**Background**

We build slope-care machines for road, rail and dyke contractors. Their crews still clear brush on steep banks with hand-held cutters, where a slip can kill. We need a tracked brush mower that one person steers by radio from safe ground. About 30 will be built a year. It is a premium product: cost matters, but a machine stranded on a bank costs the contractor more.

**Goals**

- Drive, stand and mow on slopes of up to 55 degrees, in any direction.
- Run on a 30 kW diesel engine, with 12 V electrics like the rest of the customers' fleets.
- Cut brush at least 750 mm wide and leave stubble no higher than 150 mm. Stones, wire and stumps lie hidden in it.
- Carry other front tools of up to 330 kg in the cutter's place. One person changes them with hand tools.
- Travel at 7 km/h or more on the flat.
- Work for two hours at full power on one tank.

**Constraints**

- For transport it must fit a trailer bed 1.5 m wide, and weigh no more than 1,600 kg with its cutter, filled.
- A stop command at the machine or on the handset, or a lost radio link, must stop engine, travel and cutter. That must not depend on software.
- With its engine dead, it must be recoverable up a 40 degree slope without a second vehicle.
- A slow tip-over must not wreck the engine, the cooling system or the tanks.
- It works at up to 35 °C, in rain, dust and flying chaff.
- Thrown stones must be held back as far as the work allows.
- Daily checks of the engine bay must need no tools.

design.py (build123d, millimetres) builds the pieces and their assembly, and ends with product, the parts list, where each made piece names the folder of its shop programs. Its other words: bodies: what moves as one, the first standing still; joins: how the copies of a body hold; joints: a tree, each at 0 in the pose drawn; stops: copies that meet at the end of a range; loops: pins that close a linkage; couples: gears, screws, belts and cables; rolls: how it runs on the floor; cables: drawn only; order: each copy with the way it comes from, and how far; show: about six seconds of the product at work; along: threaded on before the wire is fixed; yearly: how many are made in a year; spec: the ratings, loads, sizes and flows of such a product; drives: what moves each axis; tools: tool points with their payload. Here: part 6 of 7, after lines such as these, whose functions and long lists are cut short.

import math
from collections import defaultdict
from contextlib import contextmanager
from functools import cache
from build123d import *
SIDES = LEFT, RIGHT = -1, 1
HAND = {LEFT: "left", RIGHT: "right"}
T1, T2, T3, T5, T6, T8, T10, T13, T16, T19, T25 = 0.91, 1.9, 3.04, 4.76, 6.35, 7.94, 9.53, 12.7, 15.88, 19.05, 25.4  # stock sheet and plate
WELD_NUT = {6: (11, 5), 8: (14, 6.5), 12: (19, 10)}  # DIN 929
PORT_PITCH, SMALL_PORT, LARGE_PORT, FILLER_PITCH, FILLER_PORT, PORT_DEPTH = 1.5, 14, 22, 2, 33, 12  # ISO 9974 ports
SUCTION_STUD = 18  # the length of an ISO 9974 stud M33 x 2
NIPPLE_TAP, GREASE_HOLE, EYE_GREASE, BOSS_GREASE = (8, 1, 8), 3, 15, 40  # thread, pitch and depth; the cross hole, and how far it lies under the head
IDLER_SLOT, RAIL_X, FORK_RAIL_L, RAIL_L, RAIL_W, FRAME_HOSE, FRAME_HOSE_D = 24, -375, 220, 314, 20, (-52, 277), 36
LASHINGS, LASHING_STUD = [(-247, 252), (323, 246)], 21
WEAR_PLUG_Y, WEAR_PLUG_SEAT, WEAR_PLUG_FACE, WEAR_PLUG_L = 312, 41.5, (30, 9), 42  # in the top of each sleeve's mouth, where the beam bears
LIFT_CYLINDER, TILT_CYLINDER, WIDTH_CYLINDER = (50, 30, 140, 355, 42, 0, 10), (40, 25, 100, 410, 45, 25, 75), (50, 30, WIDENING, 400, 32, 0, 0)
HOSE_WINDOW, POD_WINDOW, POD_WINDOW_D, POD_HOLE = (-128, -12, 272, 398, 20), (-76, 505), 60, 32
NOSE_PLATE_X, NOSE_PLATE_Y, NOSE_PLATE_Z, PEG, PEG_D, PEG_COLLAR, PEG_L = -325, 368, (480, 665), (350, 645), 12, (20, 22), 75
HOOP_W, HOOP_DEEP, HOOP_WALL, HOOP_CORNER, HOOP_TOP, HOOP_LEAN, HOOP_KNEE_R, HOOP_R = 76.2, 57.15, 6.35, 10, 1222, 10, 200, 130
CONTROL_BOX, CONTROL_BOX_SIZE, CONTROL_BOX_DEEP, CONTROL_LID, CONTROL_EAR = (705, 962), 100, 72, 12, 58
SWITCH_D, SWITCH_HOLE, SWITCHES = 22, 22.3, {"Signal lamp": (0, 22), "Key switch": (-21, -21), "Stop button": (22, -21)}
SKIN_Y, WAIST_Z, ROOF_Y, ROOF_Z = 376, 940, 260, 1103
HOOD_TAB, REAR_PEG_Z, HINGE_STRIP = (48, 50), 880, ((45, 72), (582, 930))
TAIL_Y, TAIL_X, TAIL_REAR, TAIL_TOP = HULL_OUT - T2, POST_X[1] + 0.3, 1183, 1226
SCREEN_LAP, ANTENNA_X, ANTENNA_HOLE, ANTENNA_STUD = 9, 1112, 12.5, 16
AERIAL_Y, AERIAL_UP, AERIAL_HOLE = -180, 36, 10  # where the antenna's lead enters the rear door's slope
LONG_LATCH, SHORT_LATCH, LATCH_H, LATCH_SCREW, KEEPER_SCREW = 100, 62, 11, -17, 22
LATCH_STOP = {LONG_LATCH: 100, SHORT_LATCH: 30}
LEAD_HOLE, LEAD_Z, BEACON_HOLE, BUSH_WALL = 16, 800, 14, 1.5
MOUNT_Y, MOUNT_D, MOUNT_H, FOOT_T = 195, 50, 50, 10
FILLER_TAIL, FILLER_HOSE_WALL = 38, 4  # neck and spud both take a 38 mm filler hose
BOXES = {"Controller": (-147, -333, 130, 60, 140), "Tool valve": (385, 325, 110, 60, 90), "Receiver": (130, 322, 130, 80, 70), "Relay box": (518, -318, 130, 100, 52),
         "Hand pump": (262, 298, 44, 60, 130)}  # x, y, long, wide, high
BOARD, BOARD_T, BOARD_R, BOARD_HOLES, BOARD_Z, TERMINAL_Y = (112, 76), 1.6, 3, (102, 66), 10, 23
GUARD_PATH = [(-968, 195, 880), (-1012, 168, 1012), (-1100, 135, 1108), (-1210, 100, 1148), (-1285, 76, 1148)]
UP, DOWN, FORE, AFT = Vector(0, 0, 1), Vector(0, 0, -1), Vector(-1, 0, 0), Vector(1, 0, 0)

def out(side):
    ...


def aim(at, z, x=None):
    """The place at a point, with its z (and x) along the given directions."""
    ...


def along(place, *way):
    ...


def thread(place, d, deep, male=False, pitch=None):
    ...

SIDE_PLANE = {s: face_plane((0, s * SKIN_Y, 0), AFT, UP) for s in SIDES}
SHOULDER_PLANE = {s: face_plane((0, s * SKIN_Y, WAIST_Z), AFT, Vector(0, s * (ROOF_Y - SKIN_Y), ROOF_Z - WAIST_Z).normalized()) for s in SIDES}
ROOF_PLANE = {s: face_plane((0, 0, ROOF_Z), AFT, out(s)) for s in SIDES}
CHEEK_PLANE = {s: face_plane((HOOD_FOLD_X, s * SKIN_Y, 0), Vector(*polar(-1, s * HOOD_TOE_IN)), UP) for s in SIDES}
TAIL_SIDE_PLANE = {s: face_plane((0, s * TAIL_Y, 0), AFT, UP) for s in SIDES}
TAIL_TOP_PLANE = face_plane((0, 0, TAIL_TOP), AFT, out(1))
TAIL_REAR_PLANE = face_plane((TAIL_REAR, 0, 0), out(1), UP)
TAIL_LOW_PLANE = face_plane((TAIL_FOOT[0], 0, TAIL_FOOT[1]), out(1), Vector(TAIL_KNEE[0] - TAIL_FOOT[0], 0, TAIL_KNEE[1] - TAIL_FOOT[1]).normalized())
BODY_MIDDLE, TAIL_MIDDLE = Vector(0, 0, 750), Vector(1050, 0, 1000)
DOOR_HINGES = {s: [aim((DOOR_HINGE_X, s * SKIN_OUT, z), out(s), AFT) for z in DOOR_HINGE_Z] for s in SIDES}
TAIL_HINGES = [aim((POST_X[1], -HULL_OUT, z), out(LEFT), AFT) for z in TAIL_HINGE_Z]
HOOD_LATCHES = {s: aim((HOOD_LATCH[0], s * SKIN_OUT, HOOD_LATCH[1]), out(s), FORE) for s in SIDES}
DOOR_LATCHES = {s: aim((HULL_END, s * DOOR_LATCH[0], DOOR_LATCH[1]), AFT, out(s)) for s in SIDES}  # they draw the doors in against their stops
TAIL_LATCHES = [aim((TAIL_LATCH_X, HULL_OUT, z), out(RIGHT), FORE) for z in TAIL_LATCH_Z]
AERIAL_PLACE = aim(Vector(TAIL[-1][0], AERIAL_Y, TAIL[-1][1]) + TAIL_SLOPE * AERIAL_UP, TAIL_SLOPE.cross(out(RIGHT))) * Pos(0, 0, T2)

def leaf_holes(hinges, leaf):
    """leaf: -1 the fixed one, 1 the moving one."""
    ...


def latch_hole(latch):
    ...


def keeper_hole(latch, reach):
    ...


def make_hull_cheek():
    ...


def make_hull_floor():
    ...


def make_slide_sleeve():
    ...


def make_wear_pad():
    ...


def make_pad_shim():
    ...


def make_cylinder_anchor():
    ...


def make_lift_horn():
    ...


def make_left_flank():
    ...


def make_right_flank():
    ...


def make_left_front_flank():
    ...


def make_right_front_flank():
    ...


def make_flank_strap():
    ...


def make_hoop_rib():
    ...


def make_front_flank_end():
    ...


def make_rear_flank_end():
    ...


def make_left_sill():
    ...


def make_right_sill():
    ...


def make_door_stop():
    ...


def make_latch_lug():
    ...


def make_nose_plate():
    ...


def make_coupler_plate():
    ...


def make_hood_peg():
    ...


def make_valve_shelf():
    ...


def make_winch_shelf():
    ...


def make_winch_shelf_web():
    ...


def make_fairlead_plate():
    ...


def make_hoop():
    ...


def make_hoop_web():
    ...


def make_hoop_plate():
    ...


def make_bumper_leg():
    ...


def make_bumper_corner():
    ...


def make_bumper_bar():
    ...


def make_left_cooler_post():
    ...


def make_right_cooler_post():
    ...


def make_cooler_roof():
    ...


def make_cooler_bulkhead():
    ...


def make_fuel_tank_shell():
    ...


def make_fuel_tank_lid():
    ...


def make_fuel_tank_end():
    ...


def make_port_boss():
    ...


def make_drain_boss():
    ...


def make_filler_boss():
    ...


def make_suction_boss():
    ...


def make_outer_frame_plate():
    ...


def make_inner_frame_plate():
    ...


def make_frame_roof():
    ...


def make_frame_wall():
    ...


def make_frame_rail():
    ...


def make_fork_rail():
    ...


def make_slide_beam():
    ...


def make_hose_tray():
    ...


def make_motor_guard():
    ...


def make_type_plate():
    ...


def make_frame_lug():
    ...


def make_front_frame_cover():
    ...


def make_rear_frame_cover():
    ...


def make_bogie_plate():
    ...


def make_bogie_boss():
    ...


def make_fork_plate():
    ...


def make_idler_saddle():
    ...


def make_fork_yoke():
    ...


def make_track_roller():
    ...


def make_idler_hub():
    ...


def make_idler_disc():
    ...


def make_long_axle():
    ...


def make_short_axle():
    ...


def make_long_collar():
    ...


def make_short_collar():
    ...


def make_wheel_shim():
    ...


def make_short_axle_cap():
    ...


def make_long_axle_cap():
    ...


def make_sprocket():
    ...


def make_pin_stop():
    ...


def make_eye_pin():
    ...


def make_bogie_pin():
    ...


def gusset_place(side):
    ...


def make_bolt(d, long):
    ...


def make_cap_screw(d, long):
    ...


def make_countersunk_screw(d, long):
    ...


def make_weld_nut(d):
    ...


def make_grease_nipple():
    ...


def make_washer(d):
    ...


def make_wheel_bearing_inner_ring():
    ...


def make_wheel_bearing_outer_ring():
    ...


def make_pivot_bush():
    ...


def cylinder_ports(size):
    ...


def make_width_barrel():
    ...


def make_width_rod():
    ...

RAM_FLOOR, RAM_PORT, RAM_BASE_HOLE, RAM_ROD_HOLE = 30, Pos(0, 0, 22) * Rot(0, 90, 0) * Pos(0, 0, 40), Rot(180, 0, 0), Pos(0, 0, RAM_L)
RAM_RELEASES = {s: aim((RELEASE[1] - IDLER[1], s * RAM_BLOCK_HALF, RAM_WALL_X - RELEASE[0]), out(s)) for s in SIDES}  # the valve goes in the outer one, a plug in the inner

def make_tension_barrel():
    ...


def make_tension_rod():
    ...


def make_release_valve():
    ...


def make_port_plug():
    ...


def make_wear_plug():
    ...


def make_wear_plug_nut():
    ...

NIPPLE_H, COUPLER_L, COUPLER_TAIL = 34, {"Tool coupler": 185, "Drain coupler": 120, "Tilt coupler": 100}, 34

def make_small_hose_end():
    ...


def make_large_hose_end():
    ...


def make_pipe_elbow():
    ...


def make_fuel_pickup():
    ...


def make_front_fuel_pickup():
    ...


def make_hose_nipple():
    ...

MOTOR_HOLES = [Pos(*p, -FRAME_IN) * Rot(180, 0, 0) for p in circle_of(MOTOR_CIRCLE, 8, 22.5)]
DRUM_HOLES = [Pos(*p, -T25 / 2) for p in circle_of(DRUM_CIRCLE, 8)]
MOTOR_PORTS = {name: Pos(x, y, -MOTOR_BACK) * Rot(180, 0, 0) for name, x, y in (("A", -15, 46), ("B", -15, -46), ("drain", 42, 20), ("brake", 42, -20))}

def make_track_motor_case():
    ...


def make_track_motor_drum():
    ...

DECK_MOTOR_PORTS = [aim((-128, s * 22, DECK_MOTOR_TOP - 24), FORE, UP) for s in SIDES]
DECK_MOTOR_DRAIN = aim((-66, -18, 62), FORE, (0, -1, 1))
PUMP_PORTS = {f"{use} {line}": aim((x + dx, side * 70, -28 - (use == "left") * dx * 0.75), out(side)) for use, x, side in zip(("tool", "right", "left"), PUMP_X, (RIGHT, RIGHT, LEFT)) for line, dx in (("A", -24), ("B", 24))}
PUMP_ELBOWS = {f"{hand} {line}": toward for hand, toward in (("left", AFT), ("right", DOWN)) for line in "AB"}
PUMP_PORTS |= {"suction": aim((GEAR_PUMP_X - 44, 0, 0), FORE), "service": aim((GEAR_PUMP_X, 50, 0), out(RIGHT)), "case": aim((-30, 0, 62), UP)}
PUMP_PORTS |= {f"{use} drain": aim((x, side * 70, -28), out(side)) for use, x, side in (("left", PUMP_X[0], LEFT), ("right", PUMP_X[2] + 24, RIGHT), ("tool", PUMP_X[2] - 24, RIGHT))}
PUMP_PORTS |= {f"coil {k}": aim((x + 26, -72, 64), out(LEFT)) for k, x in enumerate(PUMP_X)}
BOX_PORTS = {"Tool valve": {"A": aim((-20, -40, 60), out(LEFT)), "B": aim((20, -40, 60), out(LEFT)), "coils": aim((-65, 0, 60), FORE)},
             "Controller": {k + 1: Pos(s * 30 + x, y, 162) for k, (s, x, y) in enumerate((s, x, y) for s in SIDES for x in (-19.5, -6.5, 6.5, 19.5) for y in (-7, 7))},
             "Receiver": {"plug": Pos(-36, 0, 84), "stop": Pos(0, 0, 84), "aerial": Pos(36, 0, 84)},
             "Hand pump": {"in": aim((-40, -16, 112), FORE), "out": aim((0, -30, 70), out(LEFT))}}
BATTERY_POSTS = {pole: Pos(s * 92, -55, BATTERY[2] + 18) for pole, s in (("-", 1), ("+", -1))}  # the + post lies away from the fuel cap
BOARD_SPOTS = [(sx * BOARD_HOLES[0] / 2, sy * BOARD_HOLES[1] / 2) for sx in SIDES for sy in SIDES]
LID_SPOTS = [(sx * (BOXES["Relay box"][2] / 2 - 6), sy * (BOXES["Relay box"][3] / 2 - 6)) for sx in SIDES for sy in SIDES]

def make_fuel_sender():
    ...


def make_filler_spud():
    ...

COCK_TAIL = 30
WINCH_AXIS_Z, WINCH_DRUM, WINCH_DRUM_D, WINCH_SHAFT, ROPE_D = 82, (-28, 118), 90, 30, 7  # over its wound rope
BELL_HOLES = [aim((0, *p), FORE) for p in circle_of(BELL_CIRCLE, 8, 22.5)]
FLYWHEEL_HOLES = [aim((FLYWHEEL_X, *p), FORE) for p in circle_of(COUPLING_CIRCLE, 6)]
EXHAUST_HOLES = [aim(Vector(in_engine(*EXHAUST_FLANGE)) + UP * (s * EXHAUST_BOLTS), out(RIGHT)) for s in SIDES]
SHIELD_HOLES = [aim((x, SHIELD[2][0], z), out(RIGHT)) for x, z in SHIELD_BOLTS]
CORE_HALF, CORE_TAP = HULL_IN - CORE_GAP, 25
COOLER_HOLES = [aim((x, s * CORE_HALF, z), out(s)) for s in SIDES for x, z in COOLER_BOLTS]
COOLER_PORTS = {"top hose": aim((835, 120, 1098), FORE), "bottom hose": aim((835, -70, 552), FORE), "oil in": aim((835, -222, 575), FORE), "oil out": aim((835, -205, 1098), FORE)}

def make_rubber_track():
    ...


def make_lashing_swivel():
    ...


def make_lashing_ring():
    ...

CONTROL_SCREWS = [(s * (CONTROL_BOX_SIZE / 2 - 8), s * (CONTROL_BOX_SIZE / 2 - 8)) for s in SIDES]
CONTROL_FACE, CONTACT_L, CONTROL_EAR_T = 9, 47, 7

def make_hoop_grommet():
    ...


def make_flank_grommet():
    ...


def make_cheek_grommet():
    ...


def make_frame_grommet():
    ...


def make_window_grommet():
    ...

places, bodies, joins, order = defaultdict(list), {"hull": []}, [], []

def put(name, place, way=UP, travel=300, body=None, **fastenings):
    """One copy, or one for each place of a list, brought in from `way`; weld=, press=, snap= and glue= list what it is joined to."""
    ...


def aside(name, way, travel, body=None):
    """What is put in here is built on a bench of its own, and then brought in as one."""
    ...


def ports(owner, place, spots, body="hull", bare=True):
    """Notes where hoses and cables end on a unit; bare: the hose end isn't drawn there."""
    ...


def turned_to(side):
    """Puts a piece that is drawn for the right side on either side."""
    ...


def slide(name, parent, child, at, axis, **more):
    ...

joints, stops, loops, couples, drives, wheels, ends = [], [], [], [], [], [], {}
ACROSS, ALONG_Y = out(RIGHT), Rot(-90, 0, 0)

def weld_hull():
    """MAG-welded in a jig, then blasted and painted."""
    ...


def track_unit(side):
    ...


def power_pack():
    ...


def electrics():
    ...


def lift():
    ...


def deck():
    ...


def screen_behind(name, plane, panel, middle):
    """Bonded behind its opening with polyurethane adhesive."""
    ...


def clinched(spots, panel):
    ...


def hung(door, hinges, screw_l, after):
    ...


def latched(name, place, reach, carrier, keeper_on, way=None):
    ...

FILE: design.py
def panels():
    with aside("rear door", AFT, 200, "rear door"):
        wrap = put("Rear door wrap", Pos())
        sides = [put(f"{HAND[s].title()} rear door side", Pos(0, s * (TAIL_Y + T2 / 2)), out(s), weld=[wrap]) for s in SIDES]
        for s, side, spots in zip(SIDES, sides, (leaf_holes(TAIL_HINGES, 1), [latch_hole(latch) for latch in TAIL_LATCHES])):
            clinched(spots, side)
            screen_behind("Rear side screen", TAIL_SIDE_PLANE[s], side, TAIL_MIDDLE)
        for name, plane in (("Rear top screen", TAIL_TOP_PLANE), ("Rear screen", TAIL_REAR_PLANE), ("Rear low screen", TAIL_LOW_PLANE)):
            screen_behind(name, plane, wrap, TAIL_MIDDLE)
        put("Aerial grommet", AERIAL_PLACE, along(AERIAL_PLACE, 0, 0, 1), 30, snap=[wrap])
        put("Antenna", Pos(ANTENNA_X, 0, TAIL_TOP + T2), UP, 30)
        put("Antenna nut", aim((ANTENNA_X, 0, TAIL_TOP), DOWN), DOWN, 140)
        ports("antenna", Pos(ANTENNA_X, 0, TAIL_TOP + T2), {"stud": aim((0, 0, -ANTENNA_STUD), DOWN)}, "rear door")
        ports("grommet", AERIAL_PLACE, {"in": Pos(0, 0, 4), "out": aim((0, 0, -6), DOWN)}, "rear door")
    hung("rear door", TAIL_HINGES, 10, {f"rear latch {k + 1}": LATCH_STOP[LONG_LATCH] for k in range(len(TAIL_LATCHES))})
    for k, place in enumerate(TAIL_LATCHES):
        latched(f"rear latch {k + 1}", place, LONG_LATCH, "rear door", "hull")
    with aside("hood", [(-100, 0, 0), (0, 0, 20), (-80, 0, 0), (0, 0, 700)], 0, "hood"):
        crown = put("Hood crown", Pos())
        sides = [put(f"{HAND[s].title()} hood side", Pos(), out(s), weld=[crown]) for s in SIDES]
        for s, side in zip(SIDES, sides):
            seats = [(NOSE_PLATE_X - T6 / 2, 0), (-HOOP_W / 2, REAR_PEG_Z - PEG[1])]
            put("Hood tab", [Pos(x - PEG_COLLAR[1] - T3 / 2, 0, rise) * turned_to(s) for x, rise in seats], out(-s), 140, weld=[side])
        for s, side in zip(SIDES, sides):
            clinched([keeper_hole(HOOD_LATCHES[s], LONG_LATCH)], side)
            for name, plane in (("Hood screen", SIDE_PLANE), ("Hood shoulder screen", SHOULDER_PLANE), (f"{HAND[s].title()} cheek screen", CHEEK_PLANE)):
                screen_behind(name, plane[s], side, BODY_MIDDLE)
    slide("hood", "hull", "hood", (NOSE_PLATE_X, 0, PEG[1]), FORE, range=[0, 350], comes_out=True, after={f"{hand} hood latch": LATCH_STOP[LONG_LATCH] for hand in HAND.values()} | {"lift": -25})
    for s, hand in HAND.items():
        latched(f"{hand} hood latch", HOOD_LATCHES[s], LONG_LATCH, "hull", "hood")
        with aside(f"{hand} door", UP, 750, f"{hand} door"):
            door = put(f"{hand.title()} door", Pos())
            put("Door gusset", gusset_place(s), FORE, 120, weld=[door])
            put("Hinge strip", Pos(0, s * (SKIN_Y - T6 / 2)), out(-s), 140, weld=[door])
            clinched([keeper_hole(DOOR_LATCHES[s], SHORT_LATCH)], door)
            for name, plane in (("Door screen", SIDE_PLANE), ("Door shoulder screen", SHOULDER_PLANE), ("Door roof screen", ROOF_PLANE)):
                screen_behind(name, plane[s], door, BODY_MIDDLE)
            put(f"{hand.title()} door trim", Pos(), AFT - out(s) + UP / 2, 30, glue=[door])
        hung(f"{hand} door", DOOR_HINGES[s], 12, {f"{hand} door latch": LATCH_STOP[SHORT_LATCH]})
        latched(f"{hand} door latch", DOOR_LATCHES[s], SHORT_LATCH, "hull", f"{hand} door", [AFT * 13.5, UP * 100, out(s) * 150])


weld_hull()
track_unit(LEFT)
track_unit(RIGHT)
power_pack()
electrics()
lift()
panels()
deck()


# ---------------------------------------------------------------- list of pieces

NAVY, WHITE, ANTHRACITE, YELLOW, MESH = "#2c4262 paint", "#f2f3f0 paint", "#2a2d33 paint", "#f2b21c paint", "#2b3644 paint"
S235, S355, DC01, C45, ALLOY, ACETAL = "mild steel S235", "structural steel S355", "steel DC01", "steel C45", "alloy steel 42CrMo4", "acetal (POM)"
MADE = [
    (S355, NAVY, "Hull cheek, Slide sleeve, Cylinder anchor, Lift horn, Front flank end, Rear flank end, Left sill, Right sill, Door stop, Nose plate, Hood peg, Valve shelf, Winch shelf, Hoop web, Bumper leg, Bumper corner, "
                 "Bumper bar, Left cooler post, Right cooler post, Cooler roof, Pump plate, Outer frame plate, Inner frame plate, Frame roof, Frame wall, Frame rail, Fork rail, Slide beam, Frame lug, Bogie plate, "
                 "Bogie boss, Fork plate, Fork yoke, Idler hub, Idler disc, Lift arm, Arm boss, Hitch plate, Hitch cap, Hitch tube, Engine bearer, Beacon bridge, Winch shelf web, Hull floor, Belly hatch, "
                 "Latch lug, Fairlead plate, Socket plate, Idler saddle, Pin stop, Hitch guide, Cooler bulkhead, Hoop rib, Coupler plate"),
    (S235, NAVY, "Left flank, Right flank, Left front flank, Right front flank, Flank strap, Hoop, Hoop plate, Left grille, Right grille, Beacon post, Battery tray, Battery strap, Front frame cover, Rear frame cover, "
                 "Hose tray, Motor guard, Oil tank shell, Oil tank lid, Left oil tank end, Right oil tank end, Cover flange, Filter flange, Tank cover, Fuel tank shell, Fuel tank lid, Fuel tank end, Port boss, Filler boss, Drain boss, "
                 "Suction boss"),
    (S235, "steel", "Oil tank baffle"),
    (S235, "zinc steel", "Bearer shim, Pad shim"),
    (C45, NAVY, "Track roller, Sprocket"),
    (C45, "zinc steel", "Long axle, Short axle, Long collar, Short collar, Long axle cap, Short axle cap, Eye spacer"),
    (C45, "steel", "Chain sleeve"),
    (ALLOY, "zinc steel", "Eye pin, Lift pin, Bogie pin"),
    (ALLOY, "steel", "Spindle"),
    (S355, ANTHRACITE, "Headstock side, Headstock boss, Headstock back, Headstock top, Mast plate, Mast gusset, Deck side, Left skid, Right skid, Deck rib, Deck cross rib, Deck doubler, Deck lug, Rod lug, Spindle housing, Bearing cap, "
                       "Rotor hub, Rotor end plate, Chain disc, Chain ring"),
    (S235, ANTHRACITE, "Deck top, Nose band"),
    (S235, YELLOW, "Front clamp strip, Rear clamp strip"),
    ("rubber", "black rubber", "Front curtain, Rear curtain"),
    (ACETAL, "black plastic", "Wear pad"),
    ("stainless steel 304", "stainless steel", "Bearing shim, Wheel shim, Type plate"),
    ("stainless steel 304", ANTHRACITE, "Exhaust shield, Shield end"),
    (S355, WHITE, "Hinge strip"),
    (DC01, WHITE, "Left door, Right door, Door gusset, Top cover, Hood crown, Left hood side, Right hood side, Hood tab, Rear door wrap, Left rear door side, Right rear door side"),
    (DC01, MESH, "Door screen, Door shoulder screen, Door roof screen, Hood screen, Hood shoulder screen, Left cheek screen, Right cheek screen, Rear side screen, Rear top screen, Rear screen, Rear low screen"),
    ("FR4", "green", "Relay board"),
]
pieces = {name: {"folder": name.lower().replace(" ", "_"), "material": material, "finish": finish} for material, finish, names in MADE for name in names.split(", ")}
pieces["Deck pin stop"], pieces["Wear plug boss"] = pieces["Pin stop"] | {"finish": ANTHRACITE}, dict(pieces["Filler boss"])
STANDARDS = {"Bolt": "ISO4017", "Cap screw": "ISO4762", "Countersunk screw": "ISO10642", "Nut": "ISO7040", "Washer": "ISO7089"}
pieces |= {name: {"bought": f"{STANDARDS[kind]} {size}"} for name in places for kind, _, size in [name.rpartition(" ")] if kind in STANDARDS}


def bought(title, parts):
    """parts: {piece: (material, finish, grams, threads...)}"""
    for name, (material, finish, grams, *threads) in parts.items():
        pieces[name] = {"bought": title, "material": material, "finish": finish, "grams": grams} | ({"threads": threads} if threads else {})


def stud(d, deep=PORT_DEPTH, pitch=PORT_PITCH):
    return thread(Pos(), d, deep, True, pitch)


def tapping(place, d, deep=PORT_DEPTH, pitch=PORT_PITCH):
    return thread(place, d, deep, False, pitch)


def hydraulic_cylinder(name, size, grams):
    bought(f"hydraulic cylinder {size[0]}/{size[1]} x {size[2]}, eye ends with bronze bushes for 25 mm pins, 180 bar",
           {f"{name} barrel": ("steel", "#1c1e22 paint", grams[0], *[tapping(p, SMALL_PORT) for p in cylinder_ports(size)]), f"{name} rod": ("steel", "chrome", grams[1])})


BLACK, ZINC, PLASTIC, IRON = "#1c1e22 paint", "zinc steel", "black plastic", "#5d6468 paint"
bought("large washer ISO 7093, 10.5 x 30 x 2.5", {"Washer M10": ("steel", ZINC, 12)})
bought("large washer ISO 7093, 13 x 37 x 3", {"Washer M12": ("steel", ZINC, 22)})
bought("wedge-locking washer pair M16, 17 x 25.4 x 3.4", {"Washer M16": ("steel", ZINC, 7)})
for d, (_, high) in WELD_NUT.items():
    bought(f"hexagon weld nut DIN 929 M{d}, unplated", {f"Weld nut M{d}": ("steel", NAVY, {6: 3, 8: 6, 12: 15}[d], thread(Pos(0, 0, high), d, high))})
pieces["Clinch nut"], pieces["Clinch stud"] = {"bought": "CLINCH M5"}, {"bought": "STUD M5x18"}
bought("grease nipple DIN 71412 A, M8 x 1", {"Grease nipple": ("steel", ZINC, 4.4, stud(NIPPLE_TAP[0], 5.5, NIPPLE_TAP[1]))})
bought("sealed ball bearing 6305-2RS, 25 x 62 x 17", {"Wheel bearing inner ring": ("steel", "steel", 70), "Wheel bearing outer ring": ("steel", "steel", 160)})
bought("wrapped composite bush 25 x 28 x 25", {"Pivot bush": ("steel", "steel", 22)})
bought("taper roller bearing 30208, 40 x 80 x 19.75", {"Taper bearing cup": ("steel", "steel", 139), "Taper bearing cone": ("steel", "steel", 281)})
bought("rotary shaft seal 40 x 62 x 7, type AS, nbr", {"Spindle seal": ("rubber NBR", "black rubber", 20)})
bought("parallel key DIN 6885 A 10 x 8 x 32", {"Rotor key": ("steel", "steel", 19)})
bought("hardened flail chain 13 mm, grade 80, 4 links", {"Flail chain": ("steel", "blackened steel", 900)})
hydraulic_cylinder("Lift", LIFT_CYLINDER, (3500, 2300))
hydraulic_cylinder("Tilt", TILT_CYLINDER, (2700, 1750))
hydraulic_cylinder("Width", WIDTH_CYLINDER, (3800, 2600))
bought("track tension cylinder 40/25 x 100, tapped ends, with check valve, 0.25 l piston accumulator charged to 140 bar, 180 bar relief, and ports for a release valve",
       {"Tension barrel": ("steel", BLACK, 4400, *[tapping(p, SMALL_PORT) for p in (RAM_PORT, *RAM_RELEASES.values())], thread(RAM_BASE_HOLE, 12, 20)),
        "Tension rod": ("steel", "chrome", 800, thread(RAM_ROD_HOLE, 12, 20))})
bought("needle cartridge with captive release screw, 250 bar, M14 x 1.5", {"Release valve": ("steel", ZINC, 55, stud(SMALL_PORT))})
bought("screw plug DIN 908 M14 x 1.5, with sealing ring", {"Port plug": ("steel", ZINC, 19, stud(SMALL_PORT))})
bought("threaded wear plug M33 x 2 for telescopic slides, with acetal face", {"Wear plug": ("steel", ZINC, 245, thread(Pos(0, 0, WEAR_PLUG_L), FILLER_PORT, WEAR_PLUG_L - WEAR_PLUG_FACE[1], True, FILLER_PITCH))})
bought("thin lock nut M33 x 2", {"Wear plug nut": ("steel", ZINC, 33, tapping(Pos(0, 0, 7), FILLER_PORT, 7, FILLER_PITCH))})
bought("90 degree hose end DN6 with swivel nut, on a stud adapter M14 x 1.5", {"Small hose end": ("steel", ZINC, 85, stud(SMALL_PORT, PORT_DEPTH - 1))})
bought("90 degree hose end DN12 with swivel nut, on a stud adapter M22 x 1.5", {"Large hose end": ("steel", ZINC, 260, stud(LARGE_PORT, PORT_DEPTH - 1))})
bought("adjustable stud elbow ISO 8434-1 for 8 mm steel pipe, M14 x 1.5", {"Pipe elbow": ("steel", ZINC, 75, stud(SMALL_PORT, PORT_DEPTH - 1))})
bought("twin hose clamp DIN 3015-3 for 12 mm, with cover plate", {"Twin hose clamp": ("PP", "#2f7d46 plastic", 55)})
bought("suction strainer 125 um, 60 l/min, M33 x 2", {"Suction strainer": ("stainless steel", "stainless steel", 380, stud(FILLER_PORT, SUCTION_STUD, FILLER_PITCH))})
bought("drain plug DIN 908 M22 x 1.5, with sealing ring", {"Drain plug": ("steel", ZINC, 45, stud(LARGE_PORT))})
bought("oil sight glass M33 x 2", {"Sight glass": ("aluminium", "aluminium", 45, stud(FILLER_PORT, pitch=FILLER_PITCH))})
bought("oil level and temperature sender 12 V, M22 x 1.5", {"Oil sender": ("brass", "brass", 140, stud(LARGE_PORT))})
bought("fuel level sender 12 V, 165 mm, M22 x 1.5", {"Fuel sender": ("aluminium", "aluminium", 110, stud(LARGE_PORT))})
bought(f"hose tail {FILLER_TAIL} mm, M33 x 2", {"Filler spud": ("steel", ZINC, 230, stud(FILLER_PORT, pitch=FILLER_PITCH))})
bought("capped bulkhead drain cock 3/8 inch, M16 x 1.5", {"Drain cock": ("brass", "brass", 190, stud(16, COCK_TAIL))})
bought("hose nipple 8 mm with crimp sleeve, M22 x 1.5", {"Hose nipple": ("steel", ZINC, 70, stud(LARGE_PORT, PORT_DEPTH - 1))})
bought("90 degree suction hose end DN25 with swivel nut, on a stud adapter M33 x 2", {"Suction hose end": ("steel", ZINC, 650, stud(FILLER_PORT, SUCTION_STUD, FILLER_PITCH))})
bought("fuel pickup 8 mm with banjo tee, strainer and a float valve that shuts when dry, M22 x 1.5", {"Fuel pickup": ("steel", ZINC, 210, stud(LARGE_PORT, PORT_DEPTH - 1))})
bought("fuel pickup 8 mm with banjo, strainer and a float valve that shuts when dry, M22 x 1.5", {"Front fuel pickup": ("steel", ZINC, 190, stud(LARGE_PORT, PORT_DEPTH - 1))})
bought("flat-face bulkhead coupler pair 3/4 inch, ISO 16028", {"Tool coupler": ("steel", ZINC, 1150, stud(26, COUPLER_TAIL))})
bought("flat-face bulkhead coupler pair 3/8 inch, ISO 16028", {"Drain coupler": ("steel", ZINC, 380, stud(16, COUPLER_TAIL))})
bought("flat-face bulkhead coupler pair 1/4 inch, ISO 16028, that connects under residual pressure", {"Tilt coupler": ("steel", ZINC, 270, stud(SMALL_PORT, COUPLER_TAIL))})
for name, d in (("Tool coupler nut", 26), ("Drain coupler nut", 16), ("Tilt coupler nut", SMALL_PORT), ("Drain cock nut", 16), ("Antenna nut", 12), ("Fan switch nut", 12)):
    bought(f"bulkhead lock nut M{d} x 1.5", {name: ("steel", ZINC, d, tapping(Pos(0, 0, 7), d, 7))})
bought("radial piston wheel motor 315 cc, 280 bar, with spring-applied brake, tow bypass screw and speed pickup",
       {"Track motor case": ("cast iron", NAVY, 19000, *[thread(h, 12, 20) for h in MOTOR_HOLES], *[tapping(p, LARGE_PORT if n in "AB" else SMALL_PORT) for n, p in MOTOR_PORTS.items()]),
        "Track motor drum": ("cast iron", NAVY, 17000, *[thread(h, 12, 20) for h in DRUM_HOLES])})
bought("hydraulic piston motor 40 cc, 250 bar, SAE A, with relief valves",
       {"Deck motor case": ("cast iron", BLACK, 11500, *[tapping(p, LARGE_PORT) for p in DECK_MOTOR_PORTS], tapping(DECK_MOTOR_DRAIN, SMALL_PORT)), "Deck motor shaft": ("steel", "steel", 1200)})
bought("tandem of closed-loop piston pumps 20 + 14 + 14 cc with charge pump and 8 cc gear pump, SAE B, 12 V servos",
       {"Pump stack": ("cast iron", BLACK, 36000, tapping(PUMP_PORTS["suction"], FILLER_PORT, SUCTION_STUD + 2, FILLER_PITCH), *[tapping(PUMP_PORTS[name], LARGE_PORT) for name in PUMP_ELBOWS]), "Pump shaft": ("steel", "steel", 600)})
bought("flexible flywheel coupling SAE 6.5, 13-tooth hub", {"Pump coupling": ("steel", "steel", 2600)})
bought("solenoid valve block, 7 sections, 12 V, with pilot check valves, a 30 bar reducing and relieving valve, and a shuttle valve in the brake line", {"Service valve block": ("aluminium", "aluminium", 13000)})
bought("brake release hand pump 2.5 cc, with 30 bar relief and release screw", {"Hand pump": ("aluminium", "aluminium", 750, tapping(BOX_PORTS["Hand pump"]["out"], SMALL_PORT))})
bought("float valve block, 12 V, with 0.75 l accumulator and 180 bar relief", {"Tool valve": ("steel", BLACK, 6500)})
bought("mobile machine controller 12 V, IP67, 32 outputs of 2.5 A, with inclinometer", {"Controller": ("aluminium", PLASTIC, 1100)})
bought("radio remote receiver 12 V 4 W, IP67, CAN, with two separate stop relays", {"Receiver": ("PA6", PLASTIC, 650)})
bought("junction box 130 x 100 x 55, IP66, with glands", {"Relay box": ("ABS", "grey plastic", 170, *[thread(Pos(*p, BOARD_Z), 3, 8) for p in BOARD_SPOTS], *[thread(Pos(*p, BOXES["Relay box"][4]), 4, 10.8) for p in LID_SPOTS])})
bought("lid of junction box 130 x 100, with gasket", {"Relay box lid": ("ABS", "grey plastic", 45)})
bought("starter battery 12 V 60 Ah, lead AGM, case L2", {"Battery": ("PP", PLASTIC, 17500, thread(BATTERY_POSTS["+"], 8, 15))})
bought("battery-top fuse box 12 V with cover, starter stud, 25 A fuse, and 175 A fuse with 200 A isolating relay", {"Battery fuse box": ("PA6", "#b02018 plastic", 260)})
bought("breather filler cap with a float valve that shuts under oil, M33 x 2", {"Oil filler cap": ("PA6", PLASTIC, 90, stud(FILLER_PORT, pitch=FILLER_PITCH))})
bought("tank breather 10 um on an adjustable elbow, with a float valve that shuts under oil, M22 x 1.5", {"Oil breather": ("aluminium", PLASTIC, 95, stud(LARGE_PORT))})
bought(f"fuel filler neck {FILLER_TAIL} mm on a foot, its cap vented through a roll-over valve", {"Fuel filler": ("aluminium", BLACK, 420)})
bought("tank-top return filter 10 um, 60 l/min, with dip pipe and gasket", {"Return filter": ("aluminium", BLACK, 900)})
bought("electric recovery winch 15 kN, geared motor 12 V 1.2 kW, with brake, reversing contactor and 7 mm fibre rope", {"Winch": ("steel", BLACK, 13500), "Winch drum": ("steel", "#6a6e72 paint", 3500)})
bought("hawse fairlead for fibre rope, bolts 152.4 mm apart", {"Hawse": ("aluminium", "aluminium", 350)})
bought("winch hook 15 kN with rubber stopper, spliced to the rope", {"Winch hook": ("steel", BLACK, 320)})
bought("three-cylinder turbo diesel engine 1.5 l, 30 kW at 3,000 rpm, with starter, alternator, stop solenoid and air cleaner",
       {"Diesel engine": ("cast iron", IRON, 128000, *[thread(h, 10, 22) for h in BELL_HOLES], *[thread(h, 8, 16) for h in EXHAUST_HOLES]),
        "Crankshaft": ("steel", "steel", 32000, *[thread(h, 8, 16) for h in FLYWHEEL_HOLES]), "Air cleaner": ("PP", "#26303c plastic", 2200)})
bought("captive anti-vibration mount 50 x 50 with 3 mm travel stops, M10 both ends", {"Engine mount": ("steel", "black rubber", 210, thread(Pos(0, 0, MOUNT_H), 10, 12), thread(Rot(180, 0, 0), 10, 12))})
bought("exhaust silencer for 1.5 l diesel", {"Muffler": ("stainless steel", "blackened steel", 3200, *[thread(h, 8, 18) for h in SHIELD_HOLES])})
bought("combined water and oil cooler 35 kW, with guarded fan and reversible hydraulic fan motor",
       {"Cooler core": ("aluminium", BLACK, 24000, *[thread(h, 10, CORE_TAP) for h in COOLER_HOLES], tapping(COOLER_PORTS["oil in"], LARGE_PORT)),
        "Fan shroud": ("steel", BLACK, 7500), "Fan": ("PA6-GF30", PLASTIC, 1400)})
bought("coolant expansion bottle 0.5 l with two ears", {"Expansion bottle": ("PP", "#e4e2d6 plastic", 300)})
bought("rubber washer 16 x 30 x 7", {"Cooler pad": ("rubber EPDM", "black rubber", 4.2)})
bought("flanged rubber isolating bush, bore 16, for a 22 mm hole", {"Cooler bush": ("rubber EPDM", "black rubber", 3.8)})
bought("spacer sleeve 10.5 x 16 x 16", {"Cooler sleeve": ("steel", ZINC, 14)})
bought("run tee M22 x 1.5 with capped drain cock", {"Cooler tee": ("steel", ZINC, 900, thread(COOLER_PORTS["oil in"], LARGE_PORT, PORT_DEPTH - 1, True, PORT_PITCH))})
bought("rubber track 250 x 72 x 45, endless toothed belt with chain cores and high lugs", {"Rubber track": ("rubber", "black rubber", 62000)})
bought("swivel lashing ring M12, 2 t", {"Lashing swivel": ("steel", NAVY, 180, thread(Pos(), 12, LASHING_STUD, True)), "Lashing ring": ("steel", "#e2552a paint", 200)})
bought("stainless butt hinge 60 x 60 with stop", {"Fixed hinge leaf": ("stainless steel", "stainless steel", 85), "Moving hinge leaf": ("stainless steel", "stainless steel", 60)})
bought("rubber T-handle draw latch, 100 mm, 100 N when closed", {"Latch bracket": ("stainless steel", "stainless steel", 15), "Long latch handle": ("rubber EPDM", "black rubber", 28)})
bought("rubber T-handle draw latch, 62 mm, 100 N when closed", {"Door latch bracket": ("stainless steel", "stainless steel", 15), "Short latch handle": ("rubber EPDM", "black rubber", 19)})
bought("keeper for T-handle draw latch", {"Latch keeper": ("stainless steel", "stainless steel", 12)})
bought("LED work lamp 12 V 18 W, IP67", {"Work lamp": ("aluminium", "#26303c paint", 380), "Work lamp lens": ("PC", "clear", 25)})
bought("LED flashing beacon 12 V 10 W, IP65", {"Beacon base": ("PA6", "#3a4658 plastic", 260), "Beacon lens": ("PC", "#f4502a plastic", 120)})
bought("stub antenna 433 MHz, M12 stud", {"Antenna": ("TPU", PLASTIC, 45, stud(12, ANTENNA_STUD))})
bought("control station 100 x 100, IP66, with gland", {"Control box": ("PC", "#c9ccd0 plastic", 160, *[thread(Pos(*p, CONTROL_FACE - CONTROL_LID), 4, 14) for p in CONTROL_SCREWS])})
bought("lid of control station, three 22 mm holes, with gasket", {"Control box lid": ("PC", "#c9ccd0 plastic", 55)})
bought("signal lamp 22 mm, blue, 12 V 0.3 W", {"Signal lamp": ("PC", "#1f5fd0 plastic", 25, stud(SWITCH_D, 16))})
bought("key switch 22 mm, off-run-start, 10 A", {"Key switch": ("zinc", "chrome", 70, stud(SWITCH_D, 16))})
bought("emergency stop button 22 mm, twist to release, two break contacts of 10 A", {"Stop button": ("PA6", "#c8201e plastic", 50, stud(SWITCH_D, 16))})
bought("toggle switch 12 V 5 A with rubber boot, M12 bush", {"Fan switch": ("PA6", "black rubber", 12, stud(12, 16))})
bought("capped CAN service socket, 22 mm", {"Service socket": ("PA6", PLASTIC, 25, stud(SWITCH_D, 16))})
bought("ring nut M22 x 1.5", {"Panel nut": ("PA6", PLASTIC, 2.3, tapping(Rot(180, 0, 0), SWITCH_D, 7))})
for name, hole, grams in (("Aerial", AERIAL_HOLE, 0.5), ("Beacon", BEACON_HOLE, 1.1), ("Hoop", LEAD_HOLE, 1.3), ("Flank", POD_HOLE, 2.4), ("Frame", FRAME_HOSE_D, 5), ("Cheek", POD_WINDOW_D, 5)):
    bought(f"snap-in rubber grommet for a {hole} mm hole", {f"{name} grommet": ("rubber EPDM", "black rubber", grams)})
bought("rubber edge trim, glued into a ring as a grommet", {"Window grommet": ("rubber EPDM", "black rubber", 15)})
for hand in HAND.values():
    bought(f"rubber edge trim 10 mm, cut to the {hand} door", {f"{hand.title()} door trim": ("rubber EPDM", "black rubber", 70)})
bought("spiral hose wrap 66 mm", {"Hose guard": ("HDPE", "#f2b21c plastic", 260)})


# ---------------------------------------------------------------- hoses and cables

cables = []
HOSE_SWEEP, LEAD_SWEEP = 12, 6  # bend radii in diameters, where there is room for them
FERRULE = 3  # diameters that a pressure hose runs straight from a port, for its stud and ferrule
RED = "#b02018 plastic"
IN_GUARD = {"A": (-14, 11), "B": (14, 11), "drain": (0, -23)}  # the wrap grips each of them


def bends(points, radius):
    """Point and direction where each bend of a run begins and ends; neighbouring bends share the straight between them."""
    ways = [(b - a).normalized() for a, b in zip(points, points[1:])]
    needs = [0] + [math.tan(math.radians(a.get_angle(b)) / 2) for a, b in zip(ways, ways[1:])] + [0]
    rooms = [(b - a).length / (needs[k] + needs[k + 1] + 1e-9) for k, (a, b) in enumerate(zip(points, points[1:]))]
    reach = [0] + [needs[k] * min(rooms[k - 1], rooms[k], radius) for k in range(1, len(ways))]
    return [[(points[k] - ways[k - 1] * reach[k], ways[k - 1]), (points[k] + ways[k] * reach[k], ways[k])] for k in range(1, len(ways))]


def route(radius, ferrule, first, lead_out, *way):
    """From one end to the other: the straight that leaves it, the corners, the straight that enters the last.
    Corners lie on the first end's body, until the name of another stands among them."""
    *corners, lead_in, last = way
    (body, start, leaves, bare), (end_body, end, enters, end_bare) = ends[first], ends[last]
    free, end_free = start + leaves * (ferrule * bare), end + enters * (ferrule * end_bare)
    points, owners, owner = [free, free + leaves * lead_out], [body], body
    for corner in corners:
        if isinstance(corner, str):
            owner = corner
        else:
            points, owners = points + [Vector(corner)], owners + [owner]
    points, owners = points + [end_free + enters * lead_in, end_free], owners + [end_body]
    return [(body, start, leaves)] + [(owner, *station) for owner, bend in zip(owners, bends(points, radius)) for station in bend] + [(end_body, end, -enters)]


def lay(d, stations, finish="black rubber"):
    through = stations[:1]
    for station in stations[1:-1]:
        if min((station[1] - other[1]).length for other in (through[-1], stations[-1])) > 3:
            through.append(station)
    cables.append({"d": d, "finish": finish, "through": [[body, [round(c, 2) for c in at], [round(c, 4) for c in way]] for body, at, way in through + stations[-1:]]})


def hose(d, *way):
    lay(d, route(HOSE_SWEEP * d, FERRULE * d, *way))


def run(d, *way, finish="black rubber"):
    """A steel pipe, a rope, or a hose that is pushed on its stubs and held by hose clips."""
    lay(d, route(HOSE_SWEEP * d, 0, *way), finish)


def clamped_hose(d, before, after):
    """Up to its clamp, and on from there."""
    lay(d, [station for way in (before, after) for station in route(HOSE_SWEEP * d, FERRULE * d, *way)])


def bushed_lead(d, before, after):
    """Up to its grommet, and on from there."""
    lay(d, [station for way in (before, after) for station in route(LEAD_SWEEP * d, 0, *way)], "black plastic")


def lead(d, *way, finish="black plastic"):
    lay(d, route(LEAD_SWEEP * d, 0, *way), finish)


def guard_station(f, across, up):
    """A hose's place in the spiral wrap, from its lower end (0) to its upper end (1)."""
    path = Edge.make_spline([Vector(p) for p in GUARD_PATH])
    side = (path % f).cross(ACROSS).normalized()
    return "deck", path @ f + side * up + side.cross(path % f) * across, path % f


def tool_hose(d, line, coupler, below, above):
    """From its coupler in a loop to the spiral wrap, and through that to the deck's motor."""
    wrapped = [guard_station(k / 5, *IN_GUARD[line]) for k in range(6)]
    ends[f"guard {line} low"], ends[f"guard {line} high"] = (*wrapped[0][:2], -wrapped[0][2], False), (*wrapped[-1], False)
    lay(d, route(HOSE_SWEEP * d, 0, coupler, *below, f"guard {line} low") + wrapped + route(HOSE_SWEEP * d, 0, f"guard {line} high", *above, f"deck motor {line}"))


def tilt_hose(d, coupler, port, bow, *above):
    """From its coupler in a free bow up behind the headstock, and over that to the cylinder."""
    ends[f"{port} bow"] = ("lift", Vector(bow), UP, False)
    lay(d, [ends[coupler][:3]] + route(HOSE_SWEEP * d, 0, f"{port} bow", *above, port))


# Suction, return and case oil
hose(35, "tank suction", 139, 139, "pump suction")
hose(16, "pump service", 85, (-455, 205, 405), 70, "valve P")
hose(16, "valve T", 47, (80, -173, 412), (173, -186, 503), (397, -243, 484), 16, "cooler oil in")
hose(19, "cooler oil out", 65, (630, -195, 945), (370, -170, 985), (165, -170, 1015), 10, "tank filter")
hose(16, "pump case", 25, (20, -40, 750), 65, "tank case")

# Track motors, brakes, tensioners and width cylinders; the hoses lie in a wave on their trays, which gives the length for the widening
run(8, "valve left width A", 45, 30, "left width A", finish="zinc steel")
hose(11, "valve left width B", 95, 40, "left width B")
run(8, "valve right width A", 45, 30, "right width A", finish="zinc steel")
hose(11, "valve right width B", 105, 70, "right width B")
hose(19, "pump left A", 120, (25, -365, 240), "left frame", (210, -405, 320), (415, -385, 415), 85, "left motor B")
hose(19, "pump left B", 125, (-45, -320, 265), "left frame", (130, -410, 315), (375, -350, 390), 15, "left motor A")
hose(11, "pump left drain", 60, (-25, -235, 360), (5, -415, 390), "left frame", (185, -360, 410), (315, -320, 340), 145, "left motor drain")
hose(11, "valve left brake", 90, (-30, -330, 290), (40, -395, 315), "left frame", (135, -365, 340), (320, -305, 380), 85, "left motor brake")
hose(11, "valve left tension", 62, (-57, -225, 308), (-226, -318, 445), (-249, -358, 206), 104, "left tensioner")
hose(19, "pump right B", 150, (0, 345, 320), "right frame", (125, 435, 375), (400, 305, 410), 25, "right motor A")
hose(19, "pump right A", 170, (-30, 380, 320), "right frame", (75, 410, 335), (395, 350, 375), 15, "right motor B")
hose(11, "pump right drain", 70, (-75, 245, 375), (5, 390, 345), "right frame", (90, 410, 380), (340, 300, 395), 40, "right motor drain")
hose(11, "valve right brake", 70, (-30, 230, 320), (20, 395, 290), "right frame", (115, 410, 285), (335, 320, 315), 110, "right motor brake")
hose(11, "valve right tension", 70, (15, 255, 365), (-175, 285, 430), (-280, 340, 240), 100, "right tensioner")

# Lift, tilt, float and fan
hose(11, "valve left lift A", 130, 45, "left lift A")
hose(11, "valve left lift B", 90, (-540, -110, 475), 60, "left lift B")
hose(11, "valve right lift A", 130, 45, "right lift A")
hose(11, "valve right lift B", 40, (-520, 90, 470), 90, "right lift B")
hose(11, "valve tilt A", 30, 20, "tilt coupler B inner")
hose(11, "valve tilt B", 30, 20, "tilt coupler A inner")
tilt_hose(11, "tilt coupler B outer", "tilt A", (-720, 60, 560), 150, (-790, 90, 860), 60)
tilt_hose(11, "tilt coupler A outer", "tilt B", (-720, 25, 560), 150, (-810, 35, 835), 40)
clamped_hose(12, ["valve fan A", 50, (-30, -80, 365), 100, "clamp A in"], ["clamp A out", 60, (615, -240, 490), (645, -210, 555), (675, -180, 730), 80, "fan A"])
clamped_hose(12, ["valve fan B", 45, (30, -165, 405), 20, "clamp B in"], ["clamp B out", 55, (600, -240, 470), (655, -210, 535), (680, -185, 670), 80, "fan B"])
hose(11, "valve float A", 35, (40, 125, 385), (120, 165, 425), (350, 145, 475), 70, "tool valve A")
hose(11, "valve float B", 35, (100, 175, 415), (230, 170, 445), (350, 160, 480), 85, "tool valve B")

# Hand pump
run(13, "tank hand pump", 50, 60, "hand pump in")
hose(11, "hand pump outlet", 50, (0, 230, 445), (-190, 240, 405), 45, "valve hand pump")

# Tool circuit
hose(19, "pump tool A", 150, 80, "tool coupler A inner")
hose(19, "pump tool B", 40, (-15, 235, 555), (-75, 315, 595), 15, "tool coupler B inner")
hose(11, "pump tool drain", 120, (-25, 165, 500), (-45, 340, 670), 25, "drain coupler A inner")
tool_hose(24, "A", "tool coupler A outer", [30, "lift", (-830, 370, 410), (-960, 330, 470), 110], [120, 70])
tool_hose(24, "B", "tool coupler B outer", [50, (-760, 430, 450), "lift", (-920, 420, 480), 140], [110, 70])
tool_hose(14, "drain", "drain coupler A outer", [110, (-760, 440, 480), "lift", (-850, 440, 500), 120], [130, (-1540, -5, 1120), (-1575, -75, 1020), 60])

# Coolant, fuel, the sump's drain and the winch's rope
run(38, "engine top hose", 135, 60, "cooler top hose")
run(8, "overflow neck", 70, 45, "overflow bottle")
run(30, "engine bottom hose", 20, 20, "cooler bottom hose")
run(FILLER_TAIL + 2 * FILLER_HOSE_WALL, "neck end", 30, 30, "fuel tank filler")
run(13, "fuel tank front banjo", 275, (165, -125, 360), 25, "fuel tank banjo")
run(13, "fuel tank feed", 20, (225, -175, 580), 35, "engine fuel feed")
run(10, "fuel tank return", 10, (245, -150, 515), 15, "engine fuel return")
run(14, "engine drain", 70, (495, -180, 320), (555, -160, 265), 45, "cock tail")
run(ROPE_D, "winch drum", 90, 50, "hook rope", finish="grey plastic")

# Battery and relay board
lead(10, "battery starter", 85, (85, -25, 820), (85, 25, 810), (165, 215, 735), (370, 265, 690), 70, "engine starter", finish=RED)  # low and outboard, away from the manifold and the turbine
lead(10, "battery winch", 65, (270, -310, 855), (400, -260, 800), (535, -220, 675), 35, "winch +", finish=RED)
lead(4, "battery board", 40, (295, -275, 770), (435, -220, 630), 65, "board J1 +", finish=RED)
lead(4, "board J5 winch", 65, (350, -230, 755), 40, "battery relay")
lead(10, "battery - 1", 55, (310, -280, 815), 20, "engine earth")
lead(10, "battery - 2", 85, (385, -275, 820), (565, -215, 680), 35, "winch -")
lead(4, "battery - 3", 40, (320, -315, 785), (430, -215, 640), 80, "board J1 -")
lead(7, "board J2", 105, (570, -250, 705), (650, -170, 955), 25, "control gland outer")
lead(8, "board J3", 95, (515, -220, 620), (370, -225, 765), (-40, -285, 765), 50, "controller 13")
lead(4, "board J5 radio", 65, (450, -250, 685), (325, -245, 775), (120, -195, 775), (75, -35, 760), 35, "receiver stop")
lead(4, "board J5 engine", 80, (550, -245, 630), 25, "engine stop")
lead(4, "board J4 left", 75, (480, -260, 825), (30, -260, 805), (-10, -345, 795), (0, -340, 945), (10, -295, 1125), (5, -245, 1170), 20, "lamp left")
lead(4, "board J4 right", 55, (485, -245, 830), (45, -230, 830), (-15, 125, 790), (0, 340, 800), (10, 360, 900), (25, 330, 1115), (10, 250, 1165), 15, "lamp right")
lead(2.5, "control gland signal lamp", 10, 10, "control signal lamp")
lead(2.5, "control gland key switch", 15, 10, "control key switch")
lead(2.5, "control gland stop button", 15, 10, "control stop button")

# Controller and radio
lead(8, "controller 1", 65, (-280, -310, 755), 45, "valve coils")
lead(6, "controller 2", 45, (-255, -325, 750), (-290, -275, 645), 15, "pump coil 2")
lead(5, "controller 3", 45, (-45, -310, 795), (-30, -235, 595), (-35, -230, 390), (-5, -370, 380), "left frame", (110, -395, 380), (330, -370, 385), (585, -355, 385), (640, -380, 345), 15, "left motor pickup")
lead(6, "controller 4", 80, (-38, -258, 676), (-33, -230, 651), 19, "pump coil 1")
lead(5, "controller 5", 57, (-77, -326, 725), (-3, -197, 697), (6, 69, 640), (6, 179, 429), (-24, 240, 373), (-5, 383, 376), "right frame", (168, 342, 374), (419, 318, 347), (526, 336, 329), 21, "right motor pickup")
lead(6, "controller 6", 70, (-85, -290, 730), (-35, -255, 685), 15, "pump coil 0")
lead(4, "controller 7", 40, (-70, -355, 715), (15, -60, 465), (30, 135, 430), (45, 165, 425), (170, 185, 435), 20, "fuel tank sender")
lead(6, "controller 8", 30, (-45, -285, 775), (65, 10, 730), (135, 115, 710), (300, 225, 655), 35, "tool valve coils")
lead(5, "controller 9", 30, (-70, -275, 760), (330, -215, 805), (550, -250, 630), 20, "winch control")
lead(6, "controller 10", 60, (-40, -265, 780), (0, -50, 755), 50, "receiver plug")
lead(8, "controller 11", 55, (80, -270, 780), (295, -250, 785), 60, "engine loom")
lead(4, "controller 12", 15, (-50, -290, 800), 40, "tank sender")
lead(4, "controller 14", 50, (30, -255, 810), (395, -245, 815), (590, -220, 825), (600, -210, 980), (605, 90, 980), (580, 165, 955), 10, "fan switch plug")
lead(5, "controller 15", 60, (50, -275, 790), (425, -220, 790), (590, -225, 855), (595, -215, 975), (560, -55, 980), (550, -10, 985), 105, "lamp beacon")
lead(4, "controller 16", 30, (30, -230, 745), (415, -225, 785), (590, -230, 830), (620, -205, 960), (615, 95, 975), (585, 160, 935), 15, "service socket plug")
bushed_lead(5, ["receiver aerial", 58, (115, 157, 752), (13, -243, 820), (463, -265, 770), (569, -246, 798), (646, -233, 855), (790, -236, 1060), (850, -215, 1190), 55, "grommet in"],
            ["grommet out", 50, 110, "antenna stud"])


if __name__ == "__main__":
    assembly = Compound(children=[
        *[place * make_hull_floor() for place in places["Hull floor"]],  # Hull floor
        *[place * make_hull_cheek() for place in places["Hull cheek"]],  # Hull cheek

        *[place * make_slide_sleeve() for place in places["Slide sleeve"]],  # Slide sleeve
        *[place * make_filler_boss() for place in places["Wear plug boss"]],  # Wear plug boss
        *[place * make_cylinder_anchor() for place in places["Cylinder anchor"]],  # Cylinder anchor
        *[place * make_lift_horn() for place in places["Lift horn"]],  # Lift horn
        *[place * make_pin_stop() for place in places["Pin stop"]],  # Pin stop
        *[place * make_valve_shelf() for place in places["Valve shelf"]],  # Valve shelf
        *[place * make_winch_shelf() for place in places["Winch shelf"]],  # Winch shelf
        *[place * make_winch_shelf_web() for place in places["Winch shelf web"]],  # Winch shelf web
        *[place * make_fairlead_plate() for place in places["Fairlead plate"]],  # Fairlead plate
        *[place * make_coupler_plate() for place in places["Coupler plate"]],  # Coupler plate
        *[place * make_left_front_flank() for place in places["Left front flank"]],  # Left front flank
        *[place * make_left_flank() for place in places["Left flank"]],  # Left flank
        *[place * make_flank_strap() for place in places["Flank strap"]],  # Flank strap
        *[place * make_hoop_rib() for place in places["Hoop rib"]],  # Hoop rib
        *[place * make_bolt(6, 10) for place in places["Bolt M6x10"]],  # Bolt M6x10
        *[place * make_front_flank_end() for place in places["Front flank end"]],  # Front flank end
        *[place * make_rear_flank_end() for place in places["Rear flank end"]],  # Rear flank end
        *[place * make_left_sill() for place in places["Left sill"]],  # Left sill
        *[place * make_weld_nut(8) for place in places["Weld nut M8"]],  # Weld nut M8
        *[place * make_weld_nut(6) for place in places["Weld nut M6"]],  # Weld nut M6
        *[place * make_door_stop() for place in places["Door stop"]],  # Door stop
        *[place * make_latch_lug() for place in places["Latch lug"]],  # Latch lug
        *[place * make_nose_plate() for place in places["Nose plate"]],  # Nose plate
        *[place * make_hood_peg() for place in places["Hood peg"]],  # Hood peg
        *[place * make_left_cooler_post() for place in places["Left cooler post"]],  # Left cooler post
        *[place * make_right_front_flank() for place in places["Right front flank"]],  # Right front flank
        *[place * make_right_flank() for place in places["Right flank"]],  # Right flank
        *[place * make_right_sill() for place in places["Right sill"]],  # Right sill
        *[place * make_right_cooler_post() for place in places["Right cooler post"]],  # Right cooler post
        *[place * make_cooler_roof() for place in places["Cooler roof"]],  # Cooler roof
        *[place * make_cooler_bulkhead() for place in places["Cooler bulkhead"]],  # Cooler bulkhead
        *[place * make_hoop() for place in places["Hoop"]],  # Hoop
        *[place * make_hoop_web() for place in places["Hoop web"]],  # Hoop web
        *[place * make_hoop_plate() for place in places["Hoop plate"]],  # Hoop plate
        *[place * make_bumper_leg() for place in places["Bumper leg"]],  # Bumper leg
        *[place * make_bumper_corner() for place in places["Bumper corner"]],  # Bumper corner
        *[place * make_bumper_bar() for place in places["Bumper bar"]],  # Bumper bar
        *[place * make_window_grommet() for place in places["Window grommet"]],  # Window grommet
        *[place * make_hoop_grommet() for place in places["Hoop grommet"]],  # Hoop grommet
        *[place * make_cheek_grommet() for place in places["Cheek grommet"]],  # Cheek grommet
        *[place * make_flank_grommet() for place in places["Flank grommet"]],  # Flank grommet
        *[place * make_width_barrel() for place in places["Width barrel"]],  # Width barrel
        *[place * make_width_rod() for place in places["Width rod"]],  # Width rod
        *[place * make_eye_pin() for place in places["Eye pin"]],  # Eye pin
        *[place * make_washer(12) for place in places["Washer M12"]],  # Washer M12
        *[place * make_bolt(12, 20) for place in places["Bolt M12x20"]],  # Bolt M12x20
        *[place * make_grease_nipple() for place in places["Grease nipple"]],  # Grease nipple
        *[place * make_pipe_elbow() for place in places["Pipe elbow"]],  # Pipe elbow
        *[place * make_small_hose_end() for place in places["Small hose end"]],  # Small hose end
        *[place * make_inner_frame_plate() for place in places["Inner frame plate"]],  # Inner frame plate
        *[place * make_fork_rail() for place in places["Fork rail"]],  # Fork rail
        *[place * make_frame_rail() for place in places["Frame rail"]],  # Frame rail
        *[place * make_frame_roof() for place in places["Frame roof"]],  # Frame roof
        *[place * make_frame_wall() for place in places["Frame wall"]],  # Frame wall
        *[place * make_outer_frame_plate() for place in places["Outer frame plate"]],  # Outer frame plate
        *[place * make_weld_nut(12) for place in places["Weld nut M12"]],  # Weld nut M12
        *[place * make_frame_lug() for place in places["Frame lug"]],  # Frame lug
        *[place * make_hose_tray() for place in places["Hose tray"]],  # Hose tray
        *[place * make_motor_guard() for place in places["Motor guard"]],  # Motor guard
        *[place * make_slide_beam() for place in places["Slide beam"]],  # Slide beam
        *[place * make_wear_pad() for place in places["Wear pad"]],  # Wear pad
        *[place * make_pad_shim() for place in places["Pad shim"]],  # Pad shim
        *[place * make_wear_plug() for place in places["Wear plug"]],  # Wear plug
        *[place * make_wear_plug_nut() for place in places["Wear plug nut"]],  # Wear plug nut
        *[place * make_frame_grommet() for place in places["Frame grommet"]],  # Frame grommet
        *[place * make_track_motor_case() for place in places["Track motor case"]],  # Track motor case
        *[place * make_track_motor_drum() for place in places["Track motor drum"]],  # Track motor drum
        *[place * make_cap_screw(12, 30) for place in places["Cap screw M12x30"]],  # Cap screw M12x30
        *[place * make_sprocket() for place in places["Sprocket"]],  # Sprocket
        *[place * make_cap_screw(12, 40) for place in places["Cap screw M12x40"]],  # Cap screw M12x40
        *[place * make_fork_yoke() for place in places["Fork yoke"]],  # Fork yoke
        *[place * make_fork_plate() for place in places["Fork plate"]],  # Fork plate
        *[place * make_idler_saddle() for place in places["Idler saddle"]],  # Idler saddle
        *[place * make_tension_barrel() for place in places["Tension barrel"]],  # Tension barrel
        *[place * make_tension_rod() for place in places["Tension rod"]],  # Tension rod
        *[place * make_release_valve() for place in places["Release valve"]],  # Release valve
        *[place * make_port_plug() for place in places["Port plug"]],  # Port plug
        *[place * make_bolt(12, 40) for place in places["Bolt M12x40"]],  # Bolt M12x40
        *[place * make_idler_hub() for place in places["Idler hub"]],  # Idler hub
        *[place * make_idler_disc() for place in places["Idler disc"]],  # Idler disc
        *[place * make_short_axle() for place in places["Short axle"]],  # Short axle
        *[place * make_wheel_bearing_inner_ring() for place in places["Wheel bearing inner ring"]],  # Wheel bearing inner ring
        *[place * make_wheel_bearing_outer_ring() for place in places["Wheel bearing outer ring"]],  # Wheel bearing outer ring
        *[place * make_short_collar() for place in places["Short collar"]],  # Short collar
        *[place * make_wheel_shim() for place in places["Wheel shim"]],  # Wheel shim
        *[place * make_bolt(12, 35) for place in places["Bolt M12x35"]],  # Bolt M12x35
        *[place * make_track_roller() for place in places["Track roller"]],  # Track roller
        *[place * make_long_axle() for place in places["Long axle"]],  # Long axle
        *[place * make_long_collar() for place in places["Long collar"]],  # Long collar
        *[place * make_long_axle_cap() for place in places["Long axle cap"]],  # Long axle cap
        *[place * make_cap_screw(12, 50) for place in places["Cap screw M12x50"]],  # Cap screw M12x50
        *[place * make_short_axle_cap() for place in places["Short axle cap"]],  # Short axle cap
        *[place * make_bogie_boss() for place in places["Bogie boss"]],  # Bogie boss
        *[place * make_bogie_plate() for place in places["Bogie plate"]],  # Bogie plate
        *[place * make_pivot_bush() for place in places["Pivot bush"]],  # Pivot bush
        *[place * make_bogie_pin() for place in places["Bogie pin"]],  # Bogie pin
        *[place * make_front_frame_cover() for place in places["Front frame cover"]],  # Front frame cover
        *[place * make_rear_frame_cover() for place in places["Rear frame cover"]],  # Rear frame cover
        *[place * make_lashing_swivel() for place in places["Lashing swivel"]],  # Lashing swivel
        *[place * make_lashing_ring() for place in places["Lashing ring"]],  # Lashing ring
        *[place * make_large_hose_end() for place in places["Large hose end"]],  # Large hose end
        *[place * make_rubber_track() for place in places["Rubber track"]],  # Rubber track
        *[place * make_type_plate() for place in places["Type plate"]],  # Type plate
        *[place * make_cap_screw(4, 8) for place in places["Cap screw M4x8"]],  # Cap screw M4x8
        *[place * make_fuel_tank_shell() for place in places["Fuel tank shell"]],  # Fuel tank shell
        *[place * make_fuel_tank_end() for place in places["Fuel tank end"]],  # Fuel tank end
        *[place * make_fuel_tank_lid() for place in places["Fuel tank lid"]],  # Fuel tank lid
        *[place * make_filler_boss() for place in places["Filler boss"]],  # Filler boss
        *[place * make_suction_boss() for place in places["Suction boss"]],  # Suction boss
        *[place * make_port_boss() for place in places["Port boss"]],  # Port boss
        *[place * make_drain_boss() for place in places["Drain boss"]],  # Drain boss
        *[place * make_countersunk_screw(8, 20) for place in places["Countersunk screw M8x20"]],  # Countersunk screw M8x20
        *[place * make_fuel_pickup() for place in places["Fuel pickup"]],  # Fuel pickup
        *[place * make_front_fuel_pickup() for place in places["Front fuel pickup"]],  # Front fuel pickup
        *[place * make_hose_nipple() for place in places["Hose nipple"]],  # Hose nipple
        *[place * make_filler_spud() for place in places["Filler spud"]],  # Filler spud
        *[place * make_fuel_sender() for place in places["Fuel sender"]],  # Fuel sender
